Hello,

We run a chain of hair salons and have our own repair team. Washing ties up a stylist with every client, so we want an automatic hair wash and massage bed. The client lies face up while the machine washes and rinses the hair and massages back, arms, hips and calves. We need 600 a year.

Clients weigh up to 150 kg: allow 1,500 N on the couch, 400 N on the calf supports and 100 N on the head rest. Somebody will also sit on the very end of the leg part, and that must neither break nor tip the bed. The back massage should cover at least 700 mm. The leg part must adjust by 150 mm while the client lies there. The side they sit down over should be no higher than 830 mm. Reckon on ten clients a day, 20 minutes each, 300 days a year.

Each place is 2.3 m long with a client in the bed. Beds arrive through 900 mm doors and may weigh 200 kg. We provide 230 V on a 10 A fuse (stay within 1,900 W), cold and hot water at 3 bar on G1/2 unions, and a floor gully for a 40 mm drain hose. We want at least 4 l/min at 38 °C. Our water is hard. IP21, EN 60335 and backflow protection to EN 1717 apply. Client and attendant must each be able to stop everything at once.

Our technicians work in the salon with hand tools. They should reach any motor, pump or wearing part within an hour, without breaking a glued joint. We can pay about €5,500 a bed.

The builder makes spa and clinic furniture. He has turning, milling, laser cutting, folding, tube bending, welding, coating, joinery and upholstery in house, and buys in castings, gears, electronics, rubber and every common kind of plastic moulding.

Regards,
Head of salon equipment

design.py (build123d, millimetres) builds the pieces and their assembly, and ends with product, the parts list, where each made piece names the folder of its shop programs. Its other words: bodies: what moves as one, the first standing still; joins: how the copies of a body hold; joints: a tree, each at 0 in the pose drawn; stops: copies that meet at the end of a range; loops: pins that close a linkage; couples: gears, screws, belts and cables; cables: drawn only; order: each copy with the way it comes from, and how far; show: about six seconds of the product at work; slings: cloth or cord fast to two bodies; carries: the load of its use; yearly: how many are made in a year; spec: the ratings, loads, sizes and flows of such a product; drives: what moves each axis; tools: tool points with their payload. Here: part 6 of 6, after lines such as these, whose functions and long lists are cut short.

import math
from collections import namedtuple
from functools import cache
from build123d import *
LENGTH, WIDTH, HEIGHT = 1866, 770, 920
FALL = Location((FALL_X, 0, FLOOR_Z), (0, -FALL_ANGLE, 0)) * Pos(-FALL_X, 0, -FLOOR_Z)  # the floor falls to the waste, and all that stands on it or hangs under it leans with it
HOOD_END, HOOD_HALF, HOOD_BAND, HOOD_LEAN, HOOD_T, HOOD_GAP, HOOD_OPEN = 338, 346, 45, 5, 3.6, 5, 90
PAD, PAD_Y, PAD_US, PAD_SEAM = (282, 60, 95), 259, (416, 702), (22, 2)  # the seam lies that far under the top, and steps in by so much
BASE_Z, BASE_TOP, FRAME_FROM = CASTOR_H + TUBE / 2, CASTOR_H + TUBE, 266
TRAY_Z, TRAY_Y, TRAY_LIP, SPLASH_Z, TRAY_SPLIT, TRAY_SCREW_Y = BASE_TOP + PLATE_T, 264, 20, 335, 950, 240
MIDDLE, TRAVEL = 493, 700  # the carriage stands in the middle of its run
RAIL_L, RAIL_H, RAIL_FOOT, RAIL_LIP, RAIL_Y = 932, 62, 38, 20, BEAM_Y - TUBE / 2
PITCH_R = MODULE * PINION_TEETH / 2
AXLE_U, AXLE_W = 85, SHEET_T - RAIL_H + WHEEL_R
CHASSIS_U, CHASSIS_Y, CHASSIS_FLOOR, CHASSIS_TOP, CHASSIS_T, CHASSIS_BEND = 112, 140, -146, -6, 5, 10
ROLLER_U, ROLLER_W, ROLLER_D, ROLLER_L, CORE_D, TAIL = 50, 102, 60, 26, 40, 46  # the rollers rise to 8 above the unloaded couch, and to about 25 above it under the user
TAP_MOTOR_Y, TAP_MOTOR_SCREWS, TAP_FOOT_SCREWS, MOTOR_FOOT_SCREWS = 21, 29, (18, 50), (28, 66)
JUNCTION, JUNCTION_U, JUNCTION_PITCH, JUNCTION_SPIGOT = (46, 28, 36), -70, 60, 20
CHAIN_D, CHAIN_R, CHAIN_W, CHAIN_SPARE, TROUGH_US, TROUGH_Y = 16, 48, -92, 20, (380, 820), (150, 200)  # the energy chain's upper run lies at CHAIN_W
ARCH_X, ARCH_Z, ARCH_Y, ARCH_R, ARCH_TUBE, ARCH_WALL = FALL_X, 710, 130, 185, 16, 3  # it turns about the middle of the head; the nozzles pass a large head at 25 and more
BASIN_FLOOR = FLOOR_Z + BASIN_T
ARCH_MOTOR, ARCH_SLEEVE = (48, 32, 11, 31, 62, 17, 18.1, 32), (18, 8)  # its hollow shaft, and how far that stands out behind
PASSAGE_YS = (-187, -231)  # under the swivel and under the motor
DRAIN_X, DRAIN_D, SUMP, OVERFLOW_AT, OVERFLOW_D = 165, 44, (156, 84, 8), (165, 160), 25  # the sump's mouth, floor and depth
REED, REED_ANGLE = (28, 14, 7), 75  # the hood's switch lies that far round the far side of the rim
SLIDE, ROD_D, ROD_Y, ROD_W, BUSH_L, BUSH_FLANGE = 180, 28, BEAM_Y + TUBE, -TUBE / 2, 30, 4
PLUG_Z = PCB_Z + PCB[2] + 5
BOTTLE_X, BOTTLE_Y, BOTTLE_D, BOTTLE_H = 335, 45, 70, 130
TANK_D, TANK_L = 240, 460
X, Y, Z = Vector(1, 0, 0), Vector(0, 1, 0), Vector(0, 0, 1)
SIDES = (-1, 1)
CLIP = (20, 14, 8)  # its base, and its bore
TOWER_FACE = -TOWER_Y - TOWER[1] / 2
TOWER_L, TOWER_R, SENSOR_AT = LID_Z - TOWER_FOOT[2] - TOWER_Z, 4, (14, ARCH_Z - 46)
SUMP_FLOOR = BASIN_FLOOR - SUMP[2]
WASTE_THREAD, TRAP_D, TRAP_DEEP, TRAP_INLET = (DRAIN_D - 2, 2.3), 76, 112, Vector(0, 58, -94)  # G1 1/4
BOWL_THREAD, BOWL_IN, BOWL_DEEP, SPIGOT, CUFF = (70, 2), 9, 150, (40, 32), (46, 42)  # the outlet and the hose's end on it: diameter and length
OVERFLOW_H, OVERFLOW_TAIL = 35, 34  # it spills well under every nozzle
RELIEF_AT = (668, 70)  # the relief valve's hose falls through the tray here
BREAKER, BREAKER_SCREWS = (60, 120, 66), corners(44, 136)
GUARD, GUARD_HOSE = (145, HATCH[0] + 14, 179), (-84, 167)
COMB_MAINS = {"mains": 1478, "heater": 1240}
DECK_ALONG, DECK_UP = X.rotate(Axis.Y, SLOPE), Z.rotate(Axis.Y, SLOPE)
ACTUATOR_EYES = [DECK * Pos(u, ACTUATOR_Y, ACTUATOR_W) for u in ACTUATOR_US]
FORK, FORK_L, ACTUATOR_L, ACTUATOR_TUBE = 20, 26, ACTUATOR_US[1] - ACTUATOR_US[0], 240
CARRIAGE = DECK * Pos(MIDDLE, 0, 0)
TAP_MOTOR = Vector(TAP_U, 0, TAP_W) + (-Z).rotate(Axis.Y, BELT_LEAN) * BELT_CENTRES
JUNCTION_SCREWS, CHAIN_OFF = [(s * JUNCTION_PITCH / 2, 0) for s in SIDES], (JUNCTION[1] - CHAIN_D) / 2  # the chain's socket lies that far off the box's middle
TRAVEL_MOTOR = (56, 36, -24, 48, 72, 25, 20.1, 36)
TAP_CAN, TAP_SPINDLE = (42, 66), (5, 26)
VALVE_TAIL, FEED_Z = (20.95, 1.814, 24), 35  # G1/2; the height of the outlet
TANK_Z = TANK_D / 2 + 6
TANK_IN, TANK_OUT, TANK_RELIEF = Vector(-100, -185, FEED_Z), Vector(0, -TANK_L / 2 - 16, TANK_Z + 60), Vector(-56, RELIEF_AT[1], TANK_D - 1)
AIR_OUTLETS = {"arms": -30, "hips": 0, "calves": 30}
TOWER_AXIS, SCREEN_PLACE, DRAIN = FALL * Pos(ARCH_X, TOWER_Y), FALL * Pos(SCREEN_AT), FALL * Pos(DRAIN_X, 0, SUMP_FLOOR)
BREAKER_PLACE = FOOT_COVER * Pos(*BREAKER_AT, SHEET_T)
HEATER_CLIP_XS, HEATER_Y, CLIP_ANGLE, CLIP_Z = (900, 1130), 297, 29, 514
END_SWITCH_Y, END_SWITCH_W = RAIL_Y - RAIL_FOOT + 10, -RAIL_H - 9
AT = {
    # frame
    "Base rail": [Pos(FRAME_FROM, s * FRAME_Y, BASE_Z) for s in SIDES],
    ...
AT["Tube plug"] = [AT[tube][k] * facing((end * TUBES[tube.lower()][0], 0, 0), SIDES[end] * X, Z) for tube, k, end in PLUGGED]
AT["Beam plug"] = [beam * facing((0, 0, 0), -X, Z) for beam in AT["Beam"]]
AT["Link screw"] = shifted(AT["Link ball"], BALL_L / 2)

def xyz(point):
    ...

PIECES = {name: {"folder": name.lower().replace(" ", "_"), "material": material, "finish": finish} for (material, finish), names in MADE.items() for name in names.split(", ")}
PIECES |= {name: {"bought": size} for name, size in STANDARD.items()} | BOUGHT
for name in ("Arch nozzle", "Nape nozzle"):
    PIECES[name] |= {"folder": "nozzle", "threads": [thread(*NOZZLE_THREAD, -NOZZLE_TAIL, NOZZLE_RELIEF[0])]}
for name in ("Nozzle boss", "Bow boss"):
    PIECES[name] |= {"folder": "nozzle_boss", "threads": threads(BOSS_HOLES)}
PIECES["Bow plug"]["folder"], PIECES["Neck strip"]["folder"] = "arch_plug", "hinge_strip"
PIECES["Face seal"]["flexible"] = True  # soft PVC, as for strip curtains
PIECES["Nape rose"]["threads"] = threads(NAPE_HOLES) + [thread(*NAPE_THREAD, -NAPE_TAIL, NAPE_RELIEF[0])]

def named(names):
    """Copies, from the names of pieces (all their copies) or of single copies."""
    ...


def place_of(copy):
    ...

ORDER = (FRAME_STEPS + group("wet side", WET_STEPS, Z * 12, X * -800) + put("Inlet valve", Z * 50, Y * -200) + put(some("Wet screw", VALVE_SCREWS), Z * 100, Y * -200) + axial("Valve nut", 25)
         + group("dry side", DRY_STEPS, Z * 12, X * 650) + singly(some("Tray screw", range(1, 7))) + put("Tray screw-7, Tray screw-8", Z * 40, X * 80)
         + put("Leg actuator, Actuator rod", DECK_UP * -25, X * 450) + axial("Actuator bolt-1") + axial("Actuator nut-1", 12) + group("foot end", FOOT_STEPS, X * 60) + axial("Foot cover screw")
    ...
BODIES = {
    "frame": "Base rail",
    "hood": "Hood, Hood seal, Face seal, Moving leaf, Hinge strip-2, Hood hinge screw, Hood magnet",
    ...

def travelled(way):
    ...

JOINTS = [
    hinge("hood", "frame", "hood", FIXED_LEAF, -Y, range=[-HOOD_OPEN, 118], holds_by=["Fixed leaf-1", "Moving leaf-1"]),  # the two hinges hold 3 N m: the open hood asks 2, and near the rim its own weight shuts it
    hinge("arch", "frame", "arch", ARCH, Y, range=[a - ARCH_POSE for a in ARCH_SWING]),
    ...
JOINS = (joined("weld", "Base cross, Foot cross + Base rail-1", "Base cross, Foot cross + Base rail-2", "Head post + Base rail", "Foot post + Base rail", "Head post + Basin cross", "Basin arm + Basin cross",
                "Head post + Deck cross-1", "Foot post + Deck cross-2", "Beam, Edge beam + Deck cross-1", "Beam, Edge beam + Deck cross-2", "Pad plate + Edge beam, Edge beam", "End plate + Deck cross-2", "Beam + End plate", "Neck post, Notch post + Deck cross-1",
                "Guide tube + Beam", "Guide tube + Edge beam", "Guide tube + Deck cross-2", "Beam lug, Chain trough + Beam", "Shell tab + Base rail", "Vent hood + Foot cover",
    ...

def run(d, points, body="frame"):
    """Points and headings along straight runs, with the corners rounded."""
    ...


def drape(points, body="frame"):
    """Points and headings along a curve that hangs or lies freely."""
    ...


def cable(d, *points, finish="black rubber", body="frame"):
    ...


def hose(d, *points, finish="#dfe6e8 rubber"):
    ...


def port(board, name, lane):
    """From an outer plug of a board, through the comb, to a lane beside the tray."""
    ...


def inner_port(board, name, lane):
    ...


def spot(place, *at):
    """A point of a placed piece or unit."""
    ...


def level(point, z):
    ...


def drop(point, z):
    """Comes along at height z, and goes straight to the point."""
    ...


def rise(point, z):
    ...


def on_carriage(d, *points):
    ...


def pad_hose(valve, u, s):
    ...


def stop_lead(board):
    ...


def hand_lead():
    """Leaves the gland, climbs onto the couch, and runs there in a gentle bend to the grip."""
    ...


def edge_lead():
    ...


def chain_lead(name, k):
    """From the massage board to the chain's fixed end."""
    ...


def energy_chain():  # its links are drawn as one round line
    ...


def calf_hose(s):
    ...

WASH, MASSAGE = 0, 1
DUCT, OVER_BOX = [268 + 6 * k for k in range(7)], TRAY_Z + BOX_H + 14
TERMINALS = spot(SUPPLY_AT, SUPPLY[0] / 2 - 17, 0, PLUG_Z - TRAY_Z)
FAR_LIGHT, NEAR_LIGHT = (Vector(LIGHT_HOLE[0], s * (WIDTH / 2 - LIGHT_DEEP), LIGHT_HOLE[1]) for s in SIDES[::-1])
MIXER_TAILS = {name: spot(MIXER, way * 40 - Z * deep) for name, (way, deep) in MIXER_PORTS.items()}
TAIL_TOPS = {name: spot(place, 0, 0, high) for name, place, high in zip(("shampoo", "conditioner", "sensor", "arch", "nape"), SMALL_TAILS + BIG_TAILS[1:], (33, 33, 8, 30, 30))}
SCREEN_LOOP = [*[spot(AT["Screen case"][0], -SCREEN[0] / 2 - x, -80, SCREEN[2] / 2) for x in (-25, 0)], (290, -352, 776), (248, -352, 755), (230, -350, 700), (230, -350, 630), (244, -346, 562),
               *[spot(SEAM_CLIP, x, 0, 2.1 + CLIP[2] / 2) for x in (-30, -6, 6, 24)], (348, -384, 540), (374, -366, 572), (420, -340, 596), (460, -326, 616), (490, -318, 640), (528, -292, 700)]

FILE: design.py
HOOD_WIRE = [(700, DUCT[6], 386), (600, 250, 386), (528, 250, 386), (528, 288, 420), (528, 288, 690), (528, 322, 705), (490, 336, 722), (410, 341, 734), spot(AT["Hood switch"][0], 40, 0, 3), spot(AT["Hood switch"][0], REED[0] / 2, 0, 3)]
BREAKER_IN, BREAKER_OUT = spot(BREAKER_PLACE, 0, -BREAKER[1] / 2 - 24, BREAKER[2] / 2), spot(BREAKER_PLACE, 0, 0, -14)
PASSAGES = [spot(FALL, ARCH_X + x, PASSAGE_YS[1], 365) for x in (-6, 6)]
HEATER_Z = BASE_TOP + 2.1 + CLIP[2] / 2
LUGS = [[spot(lug, x, 0, 2) for x in (15, 35)] for lug in AT["Earth lug"]]  # the barrel's mouth, and a point in line with it
GREEN_YELLOW = "#7fb82e rubber"
MAINS = [
    {"d": 8, "finish": "black rubber", "through": drape([BREAKER_IN + Z * 60 + X * -25, BREAKER_IN, BREAKER_IN + (30, 15, -60), (1800, 170, 45), (1960, 245, 5), (2180, 292, 4), (2285, 303, 4), (2490, 415, 4), (2730, 515, 4)])},
    cable(8, BREAKER_OUT, *[(COMB_MAINS["mains"], y, z) for y, z in ((BREAKER_OUT.Y, BREAKER_OUT.Z), (255, BREAKER_OUT.Z), (255, PLUG_Z), (35, PLUG_Z))], spot("Mains filter", 0, 80, PLUG_Z - TRAY_Z), spot("Mains filter", 0, 42, PLUG_Z - TRAY_Z)),
    cable(3, BREAKER_OUT - Z * 6, BREAKER_OUT - Z * 6 - X * 22, (1519, BREAKER_OUT.Y, 180), *drop(LUGS[0][1], 180), LUGS[0][0], finish=GREEN_YELLOW),
    cable(3, BREAKER_OUT + Y * 6, BREAKER_OUT + Y * 6 - X * 22, LUGS[5][1] - X * 22, *LUGS[5][::-1], finish=GREEN_YELLOW),
    cable(3, *LUGS[1], level(LUGS[1][1], 228), (LUGS[6][1].X + 60, LUGS[6][1].Y + 15, 228), level(LUGS[6][1], 300) + Y * 15, *LUGS[6][::-1], finish=GREEN_YELLOW),
    cable(3, *LUGS[2], level(LUGS[2][1], 158), (LUGS[2][1].X, -275, 158), (LUGS[3][1].X, -275, 158), *drop(LUGS[3][1], 158), LUGS[3][0], finish=GREEN_YELLOW),
    cable(3, *LUGS[4], level(LUGS[4][1], 175), (LUGS[4][1].X + 15, -275, 175), (LUGS[4][1].X + 15, -275, 385), (640, -200, 385), *drop(LUGS[7][1], 385), LUGS[7][0], finish=GREEN_YELLOW),
    cable(5, spot("Mains filter", 8, -42, 22), spot("Mains filter", 8, -62, 22), spot("Contactor", 0, -62, 22), spot("Contactor", 0, -42, 22)),
    cable(5, spot("Mains filter", -8, -42, 34), spot("Mains filter", -8, -62, 34), spot("Contactor", -40, -62, 34), TERMINALS + (45, -40, 0), TERMINALS + (0, -40, 0)),
    cable(8, spot("Contactor", -5, 42, PLUG_Z - TRAY_Z), spot("Contactor", -5, 105, PLUG_Z - TRAY_Z), (COMB_MAINS["heater"], 60, PLUG_Z), (COMB_MAINS["heater"], HEATER_Y, PLUG_Z),
          (HEATER_CLIP_XS[1] + 30, HEATER_Y, HEATER_Z), spot("Tank", 0, HEATER_Y, HEATER_Z - TRAY_Z), spot("Tank", 0, HEATER_Y, TANK_Z), spot("Tank", 0, TANK_L / 2 + 14, TANK_Z)),
]
WIRES = [
    cable(6, TERMINALS + (0, 40, 0), TERMINALS + (45, 40, 0), TERMINALS + (45, 85, 20), *inner_port(WASH, "supply", 50)[::-1]),
    cable(6, TERMINALS + (0, 25, 0), *inner_port(MASSAGE, "supply", TERMINALS.Y + 25)[::-1]),
    cable(4, *inner_port(WASH, "link", 72), *inner_port(MASSAGE, "link", 72)[::-1]),
    cable(4, *inner_port(WASH, "coil", 48), (1270, 48, PLUG_Z), spot("Contactor", 7, 65, PLUG_Z - TRAY_Z), spot("Contactor", 7, 42, PLUG_Z - TRAY_Z)),
    cable(6, *port(WASH, "bridge 1", DUCT[0]), (930, DUCT[0], 160), (650, DUCT[0], 368), (560, 150, 368), (480, PASSAGE_YS[1], 368), PASSAGES[1], spot(FALL, ARCH_X + 6, PASSAGE_YS[1], ARCH_Z - ARCH_MOTOR[0] / 2 - 4 - ARCH_MOTOR[4])),
    cable(4, *port(WASH, "in 3", DUCT[1]), (925, DUCT[1], 170), (650, DUCT[1], 375), (560, 160, 375), (470, PASSAGE_YS[1], 375), level(PASSAGES[0], 375), spot(FALL, ARCH_X - 6, PASSAGE_YS[1], 560),
          spot(FALL, ARCH_X + SENSOR_AT[0], -TOWER_FACE - 18, 620), spot(FALL, ARCH_X + SENSOR_AT[0], -TOWER_FACE - 18, SENSOR_AT[1]), spot(FALL, ARCH_X + SENSOR_AT[0], -TOWER_FACE, SENSOR_AT[1])),
    cable(3, *port(WASH, "level", DUCT[2]), spot("Tank", 40, DUCT[2], PLUG_Z - TRAY_Z), spot("Tank", 40, DUCT[2], TANK_Z), spot("Tank", 40, TANK_L / 2 + 14, TANK_Z)),
    cable(5, *port(WASH, "out 1", DUCT[1]), spot("Spray pump", 10, DUCT[1] - 90, 38), spot("Spray pump", 10, 70, 38)),
    cable(4, *port(WASH, "out 2", DUCT[2]), (655, DUCT[2], 192), spot("Hot valve", 20, 70, 67), spot("Hot valve", 0, 45, 67), spot("Hot valve", 0, 18, 67)),
    cable(4, *port(WASH, "out 3", DUCT[3]), (645, DUCT[3], 198), (645, -110, 198), spot("Cold valve", 0, 105, 73), spot("Cold valve", 0, 18, 73)),
    cable(4, *port(WASH, "out 4", DUCT[4]), (625, DUCT[4], 151), (625, 205, 151), (450, 205, 151), spot("Shampoo pump", 105, 0, 26), spot("Shampoo pump", 46, 0, 26)),
    cable(4, *port(WASH, "out 5", DUCT[5]), (615, DUCT[5], 151), (615, 215, 151), (470, 215, 151), spot("Conditioner pump", 75, 0, 26), spot("Conditioner pump", 46, 0, 26)),
    cable(3, *port(WASH, "out 6", 240), (1200, 240, FAR_LIGHT.Z), (FAR_LIGHT.X - 1.7, 240, FAR_LIGHT.Z), FAR_LIGHT - X * 1.7),
    cable(3, FAR_LIGHT + X * 1.7, (FAR_LIGHT.X + 1.7, 280, FAR_LIGHT.Z), (1420, 280, OVER_BOX), (1420, -280, OVER_BOX), (NEAR_LIGHT.X, -280, NEAR_LIGHT.Z), NEAR_LIGHT),
    cable(4, *port(WASH, "in 1", DUCT[6]), (662, DUCT[6], 228), (662, TAIL_TOPS["sensor"].Y, 228), *drop(TAIL_TOPS["sensor"], 228)),
    cable(3, *port(WASH, "in 2", DUCT[6]), *HOOD_WIRE),
    *[stop_lead(board) for board in (WASH, MASSAGE)],
    hand_lead(),
    edge_lead(),
    {"d": 5, "finish": "black rubber", "through": drape(SCREEN_LOOP) + run(5, [(505, -308, 662), (528, -288, 690), (528, -288, 378), (528, 250, 378), (600, 250, 378), (680, DUCT[6], 378), *port(WASH, "screen", DUCT[6])[::-1]])},
    *[chain_lead(name, k) for k, name in enumerate(("bridge 1", "out 1", "out 2", "in 2"))],
    energy_chain(),
    on_carriage(6, *[(u, y, CHAIN_W - CHAIN_OFF) for u, y in ((JUNCTION_U + 4, CHASSIS_Y - 1), (JUNCTION_U + 4, 115), (AXLE_U + TRAVEL_MOTOR[2] - TRAVEL_MOTOR[3] / 2, 115))]),
    on_carriage(6, *[(JUNCTION_U - 4, y, CHAIN_W - CHAIN_OFF) for y in (CHASSIS_Y - 1, 22)]),
    on_carriage(4, (JUNCTION_U, 154, CHAIN_W - CHAIN_OFF - JUNCTION[1] / 2), *[(u, y, TAP_MOTOR.Z) for u, y in ((JUNCTION_U, 154), (JUNCTION_U, 110), (TAP_MOTOR.X, 110), (TAP_MOTOR.X, TAP_MOTOR_Y + TAP_CAN[1]))]),
    cable(3, *[spot(CARRIAGE, u, y, END_SWITCH_W + 5) for u, y in ((-TRAVEL / 2, END_SWITCH_Y + 7), (-TRAVEL / 2, RAIL_Y - 8), (TRAVEL / 2 - 8, RAIL_Y - 8), (TRAVEL / 2 - 8, END_SWITCH_Y + 7))]),

    cable(6, *port(MASSAGE, "bridge 2", 236), level(Vector(port(MASSAGE, "bridge 2", 236)[1]), OVER_BOX + 26), *drop(spot(ACTUATOR_EYES[0], FORK_L + 20, 0, -58), OVER_BOX + 26)),
    cable(3, *port(MASSAGE, "in 1", DUCT[0] - 10), spot(CARRIAGE, TRAVEL / 2 + 8, DUCT[0] - 10, END_SWITCH_W + 5), spot(CARRIAGE, TRAVEL / 2 + 8, END_SWITCH_Y + 7, END_SWITCH_W + 5)),
    cable(4, *port(MASSAGE, "out 3", 236), level(Vector(port(MASSAGE, "out 3", 236)[1]), OVER_BOX + 8), *drop(spot("Air pump", -40, 0, 64), OVER_BOX + 8)),
    *[cable(4, *port(MASSAGE, f"out {4 + k}", 236), level(Vector(port(MASSAGE, f"out {4 + k}", 236)[1]), OVER_BOX + 14), *drop(spot("Air valves", x, 0, 70), OVER_BOX + 14)) for k, x in enumerate(AIR_OUTLETS.values())],
]
COLD_TAIL, HOT_TAIL, HOSE_X = spot("Cold valve", 0, 0, -VALVE_TAIL[2]), spot("Hot valve", 0, 0, -VALVE_TAIL[2]), 1435
MANIFOLD_IN, PUMP_OUT, PUMP_IN = spot(AT["Manifold tail"][0], 0, 0, 30), *(spot("Spray pump", s * 20, -70, 92) for s in SIDES)
HOSES = [  # each has the bore of its tail and is drawn from the tail's tip; the ear clamps and branch pieces are not drawn
    hose(14, *rise(COLD_TAIL, 7), (HOSE_X, COLD_TAIL.Y, 7), (HOSE_X, -1100, 7), finish="#2aa6e0 rubber"),
    hose(14, *rise(HOT_TAIL, 0), finish="#8a2a22 rubber"),  # hot water comes from the salon's supply through the floor, and the tank keeps it at heat
    hose(14, spot("Hot valve", 36, 0, FEED_Z), spot("Tank", TANK_IN)),
    hose(14, spot("Tank", TANK_OUT), spot("Tank", TANK_OUT - Y * 50), spot("Tank", 0, TANK_OUT.Y - 50, MIXER_TAILS["hot"].Z - TRAY_Z), MIXER_TAILS["hot"] + X * 30, MIXER_TAILS["hot"]),
    hose(14, spot("Cold valve", 36, 0, FEED_Z), spot("Cold valve", 100, 0, FEED_Z), *drop(MIXER_TAILS["cold"], 330)),
    hose(14, *rise(MIXER_TAILS["mixed"], 300), *drop(PUMP_IN, 300)),
    hose(14, *rise(PUMP_OUT, 275), level(MANIFOLD_IN - Y * 55, 275), MANIFOLD_IN - Y * 55, MANIFOLD_IN),
    hose(14, *rise(TAIL_TOPS["nape"], 240), spot(AT["Nape tail"][0], 0, 0, 70), spot(AT["Nape tail"][0], 0, 0, 30)),
    hose(14, *rise(TAIL_TOPS["arch"], 270), (TAIL_TOPS["arch"].X, -70, 348), spot(FALL, ARCH_X, PASSAGE_YS[0], 348), spot(AT["Swivel tail"][0], 0, 0, 30)),
    *[hose(6, *rise(spot(bottle, 0, 0, BOTTLE_H + 10), TRAY_Z + GUARD_HOSE[1]), *drop(spot(pump, -8, -s * 11, 62), TRAY_Z + GUARD_HOSE[1])) for bottle, pump, s in zip(AT["Bottle"], AT["Dosing pump"], SIDES)],
    *[hose(6, *rise(spot(pump, -8, s * 11, 62), 220), spot(pump, 105, s * 11, 220 - TRAY_Z), *drop(TAIL_TOPS[name], 220)) for name, pump, s in zip(("shampoo", "conditioner"), AT["Dosing pump"], SIDES)],
    hose(20, spot(FALL, *OVERFLOW_AT, BASIN_FLOOR - OVERFLOW_TAIL), spot(FALL, *OVERFLOW_AT, SUMP_FLOOR + TRAP_INLET.Z), spot(DRAIN, TRAP_INLET)),
    hose(8, spot("Tank", TANK_RELIEF), (*RELIEF_AT, TRAY_Z + TANK_RELIEF.Z - 6), (*RELIEF_AT, 72), (DRAIN_X + 10, 45, 35), finish="clear"),  # falls all the way, and ends in the open over the gully
    hose(CUFF[0], spot(AT["Drain cuff"][0], 0, 0, 0), spot(AT["Drain cuff"][0], 0, 0, -70), (DRAIN_X - 28, 0, 4), finish="clear"),  # to a gully in the floor
    hose(8, spot("Air pump", 74, 0, 36), spot("Air valves", -62, 0, 36)),
    *[pad_hose(valve, u, s) for valve, u in zip(AIR_OUTLETS, PAD_US) for s in SIDES],
    *[calf_hose(s) for s in SIDES],
]

product = {
    "name": "Automatic hair wash and massage bed",
    "yearly": 600,
    "pieces": PIECES,
    "bodies": {body: named(names) for body, names in BODIES.items()},
    "joins": JOINS,
    "joints": JOINTS,
    "stops": [{"joint": "travel", "at": -TRAVEL / 2, "between": ["Chassis-1", "Buffer-1"]}, {"joint": "travel", "at": TRAVEL / 2, "between": ["Chassis-1", "Buffer-3"]},
              {"joint": "leg slide", "at": 0, "between": ["Leg yoke-1", "Slide bush-1"]}, {"joint": "leg slide", "at": SLIDE, "between": ["Stop pin-1", "Slide bush-3"]},
              {"joint": "hood", "at": -HOOD_OPEN, "between": ["Hood seal-1", "Basin-1"]}],
    "slings": [["Bellows-1", "frame", "leg unit"]],
    "loops": [{"between": [f"link {k}", "tap shaft"], "type": "ball", "at": xyz(AT["Link ball"][k - 1].position)} for k in (1, 2)],
    "couples": [{"follows": "pinions", "drive": "travel", "ratio": math.degrees(1 / PITCH_R), "between": ["Pinion-1", "Rack-1"]},
                {"follows": "tap motor", "drive": "tap", "between": ["Small pulley-1", "Big pulley-1"], "belt": "Belt-1"}],
    "drives": [{"joint": "arch", "by": ["Arch motor-1", "Arch output-1"], "rated": 2.5, "peak": 3, "speed": 30},  # the clutch slips at the peak
               {"joint": "travel", "by": ["Travel motor-1", "Travel output-1"], "rated": 330, "peak": 420, "speed": 60},  # the bridge's current limit sets the peak
               {"joint": "knead", "by": ["Knead motor-1", "Knead output-1"], "rated": 6, "peak": 14, "speed": 270},  # the controller cuts it off at 7.3 A
               {"joint": "tap", "by": ["Tap motor-1", "Tap rotor-1"], "rated": 0.4, "peak": 1.2, "speed": 3600},
               {"joint": "leg slide", "by": ["Leg actuator-1", "Actuator rod-1"], "rated": 1500, "peak": 2000, "speed": 4}],  # it runs only while its key on the screen is held
    "tools": [{"on": tyre, "at": xyz(place_of(tyre).position + DECK_UP * ROLLER_D / 2), "payload_kg": 15 / 4} for tyre in named("Roller tyre")],
    # 230 V, 8.3 A of 10: fixed cord, gland, residual-current breaker in its sealed box, filter; from there the supply, and the contactor for the tank's 1200 W heater. No live terminal lies outside a closed box.
    # Earth goes by 1.5 mm2, each wire with a lug and stud of its own on bare metal, to the foot cover, each tray, the frame (at the chain trough) and the basin plate, which bonds tower, arch, rose and head rest; to tank, filter and supply in their leads.
    # 24 V from the supply, 23.3 A of 25 with every motor at its peak: 5.5 A to the wash board and 17.8 A to the massage board, each behind a fuse of 15 A (the massage board runs at 10) and a 30 A relay; 5 V, 0.5 A from each board's converter.
    # Every thin branch has a fuse under its plug's rating: 2 A for outputs 3 to 6 (1.5 A), 0.5 A for the stop loop, 0.5 A for level switch and coil, and 1 A for screen and converter.
    # The stop button and the user's hand stop lie in series; either drops each board's relay, and with it every output and the contactor. A relay holds itself, so it stays off when the button is released, until Start is pressed on the screen.
    # Each controller reads the button and the switched rail, shuts its outputs as a second channel, and reports a welded contact.
    # Wash board: bridge 1 to the arch motor (0.9 A) and its angle sensor; outputs to spray pump (2.5 A), hot and cold valve, both dosing pumps and the lights; inputs from temperature sensor, hood switch and head sensor; RS-485 to the screen.
    # Its coil output switches the contactor in series with the tank's level switch, so the heater runs only in a full tank and on command. The pump runs only with the hood shut and a head on the rest.
    # Massage board: bridge 1 to the travel motor (2.8 A) and its encoder, bridge 2 to the leg actuator (2 A) and its potentiometer; outputs 1 and 2, each with its own fuse and shunt, to kneading (7.3 A) and tapping motor (4.5 A);
    # outputs to air pump and three air valves; inputs, each with 5 V, from end switches, the kneading Hall sensor and the sensing edge, which reverses the leg actuator. The carriage's leads run in the energy chain.
    # No two plugs of a board are alike. The worms lock themselves, so there is no brake. RS-485 links the boards. Each lead is drawn as one line, without its cores, plugs and ties
    "cables": MAINS + WIRES + HOSES,
    "order": ORDER,
    "show": [{"move": {"hood": -HOOD_OPEN, "leg slide": 120}, "seconds": 1.2}, {"light": True, "seconds": 0.3},
             {"move": {"arch": 120, **travelled(-300), "knead": 360, "tap": 1440, "mixer": 60}, "seconds": 1.6},
             {"move": {"arch": 0, **travelled(300), "knead": 720, "tap": 2880}, "seconds": 1.8},
             {"move": {**travelled(0), "hood": 0, "leg slide": 0, "mixer": 0}, "seconds": 1.2}],
    "carries": [{"on": ["Couch cover-1"], "newtons": 1500}, {"on": named("Calf liner"), "newtons": 400}, {"on": ["Head pad-1"], "newtons": 100}],
    "spec": {"size": [None, WIDTH, None], "grams": 170000,
             "volts": 230, "watts": 1900, "ip": 21, "hot": {"Tank-1": 55},
             "flows": [{"of": "water", "bar": 3, "in": xyz(spot(AT["Manifold tail"][0], 0, 0, 27)), "out": xyz(spot(AT["Manifold tail"][1], 0, 0, 27)), "bore": 7},
                       {"of": "water", "bar": 3, "in": xyz(spot(AT["Swivel tail"][0], 0, 0, 27)), "out": xyz(spot(AT["Arch nozzle"][2], 0, 0, 1)), "bore": 3},
                       {"of": "water", "bar": 3, "in": xyz(spot(AT["Nape tail"][0], 0, 0, 27)), "out": xyz(spot(AT["Nape nozzle"][0], 0, 0, 1)), "bore": 3}],
             "mates": [["Inlet valve-1", "G1/2"], ["Inlet valve-2", "G1/2"]]},
}
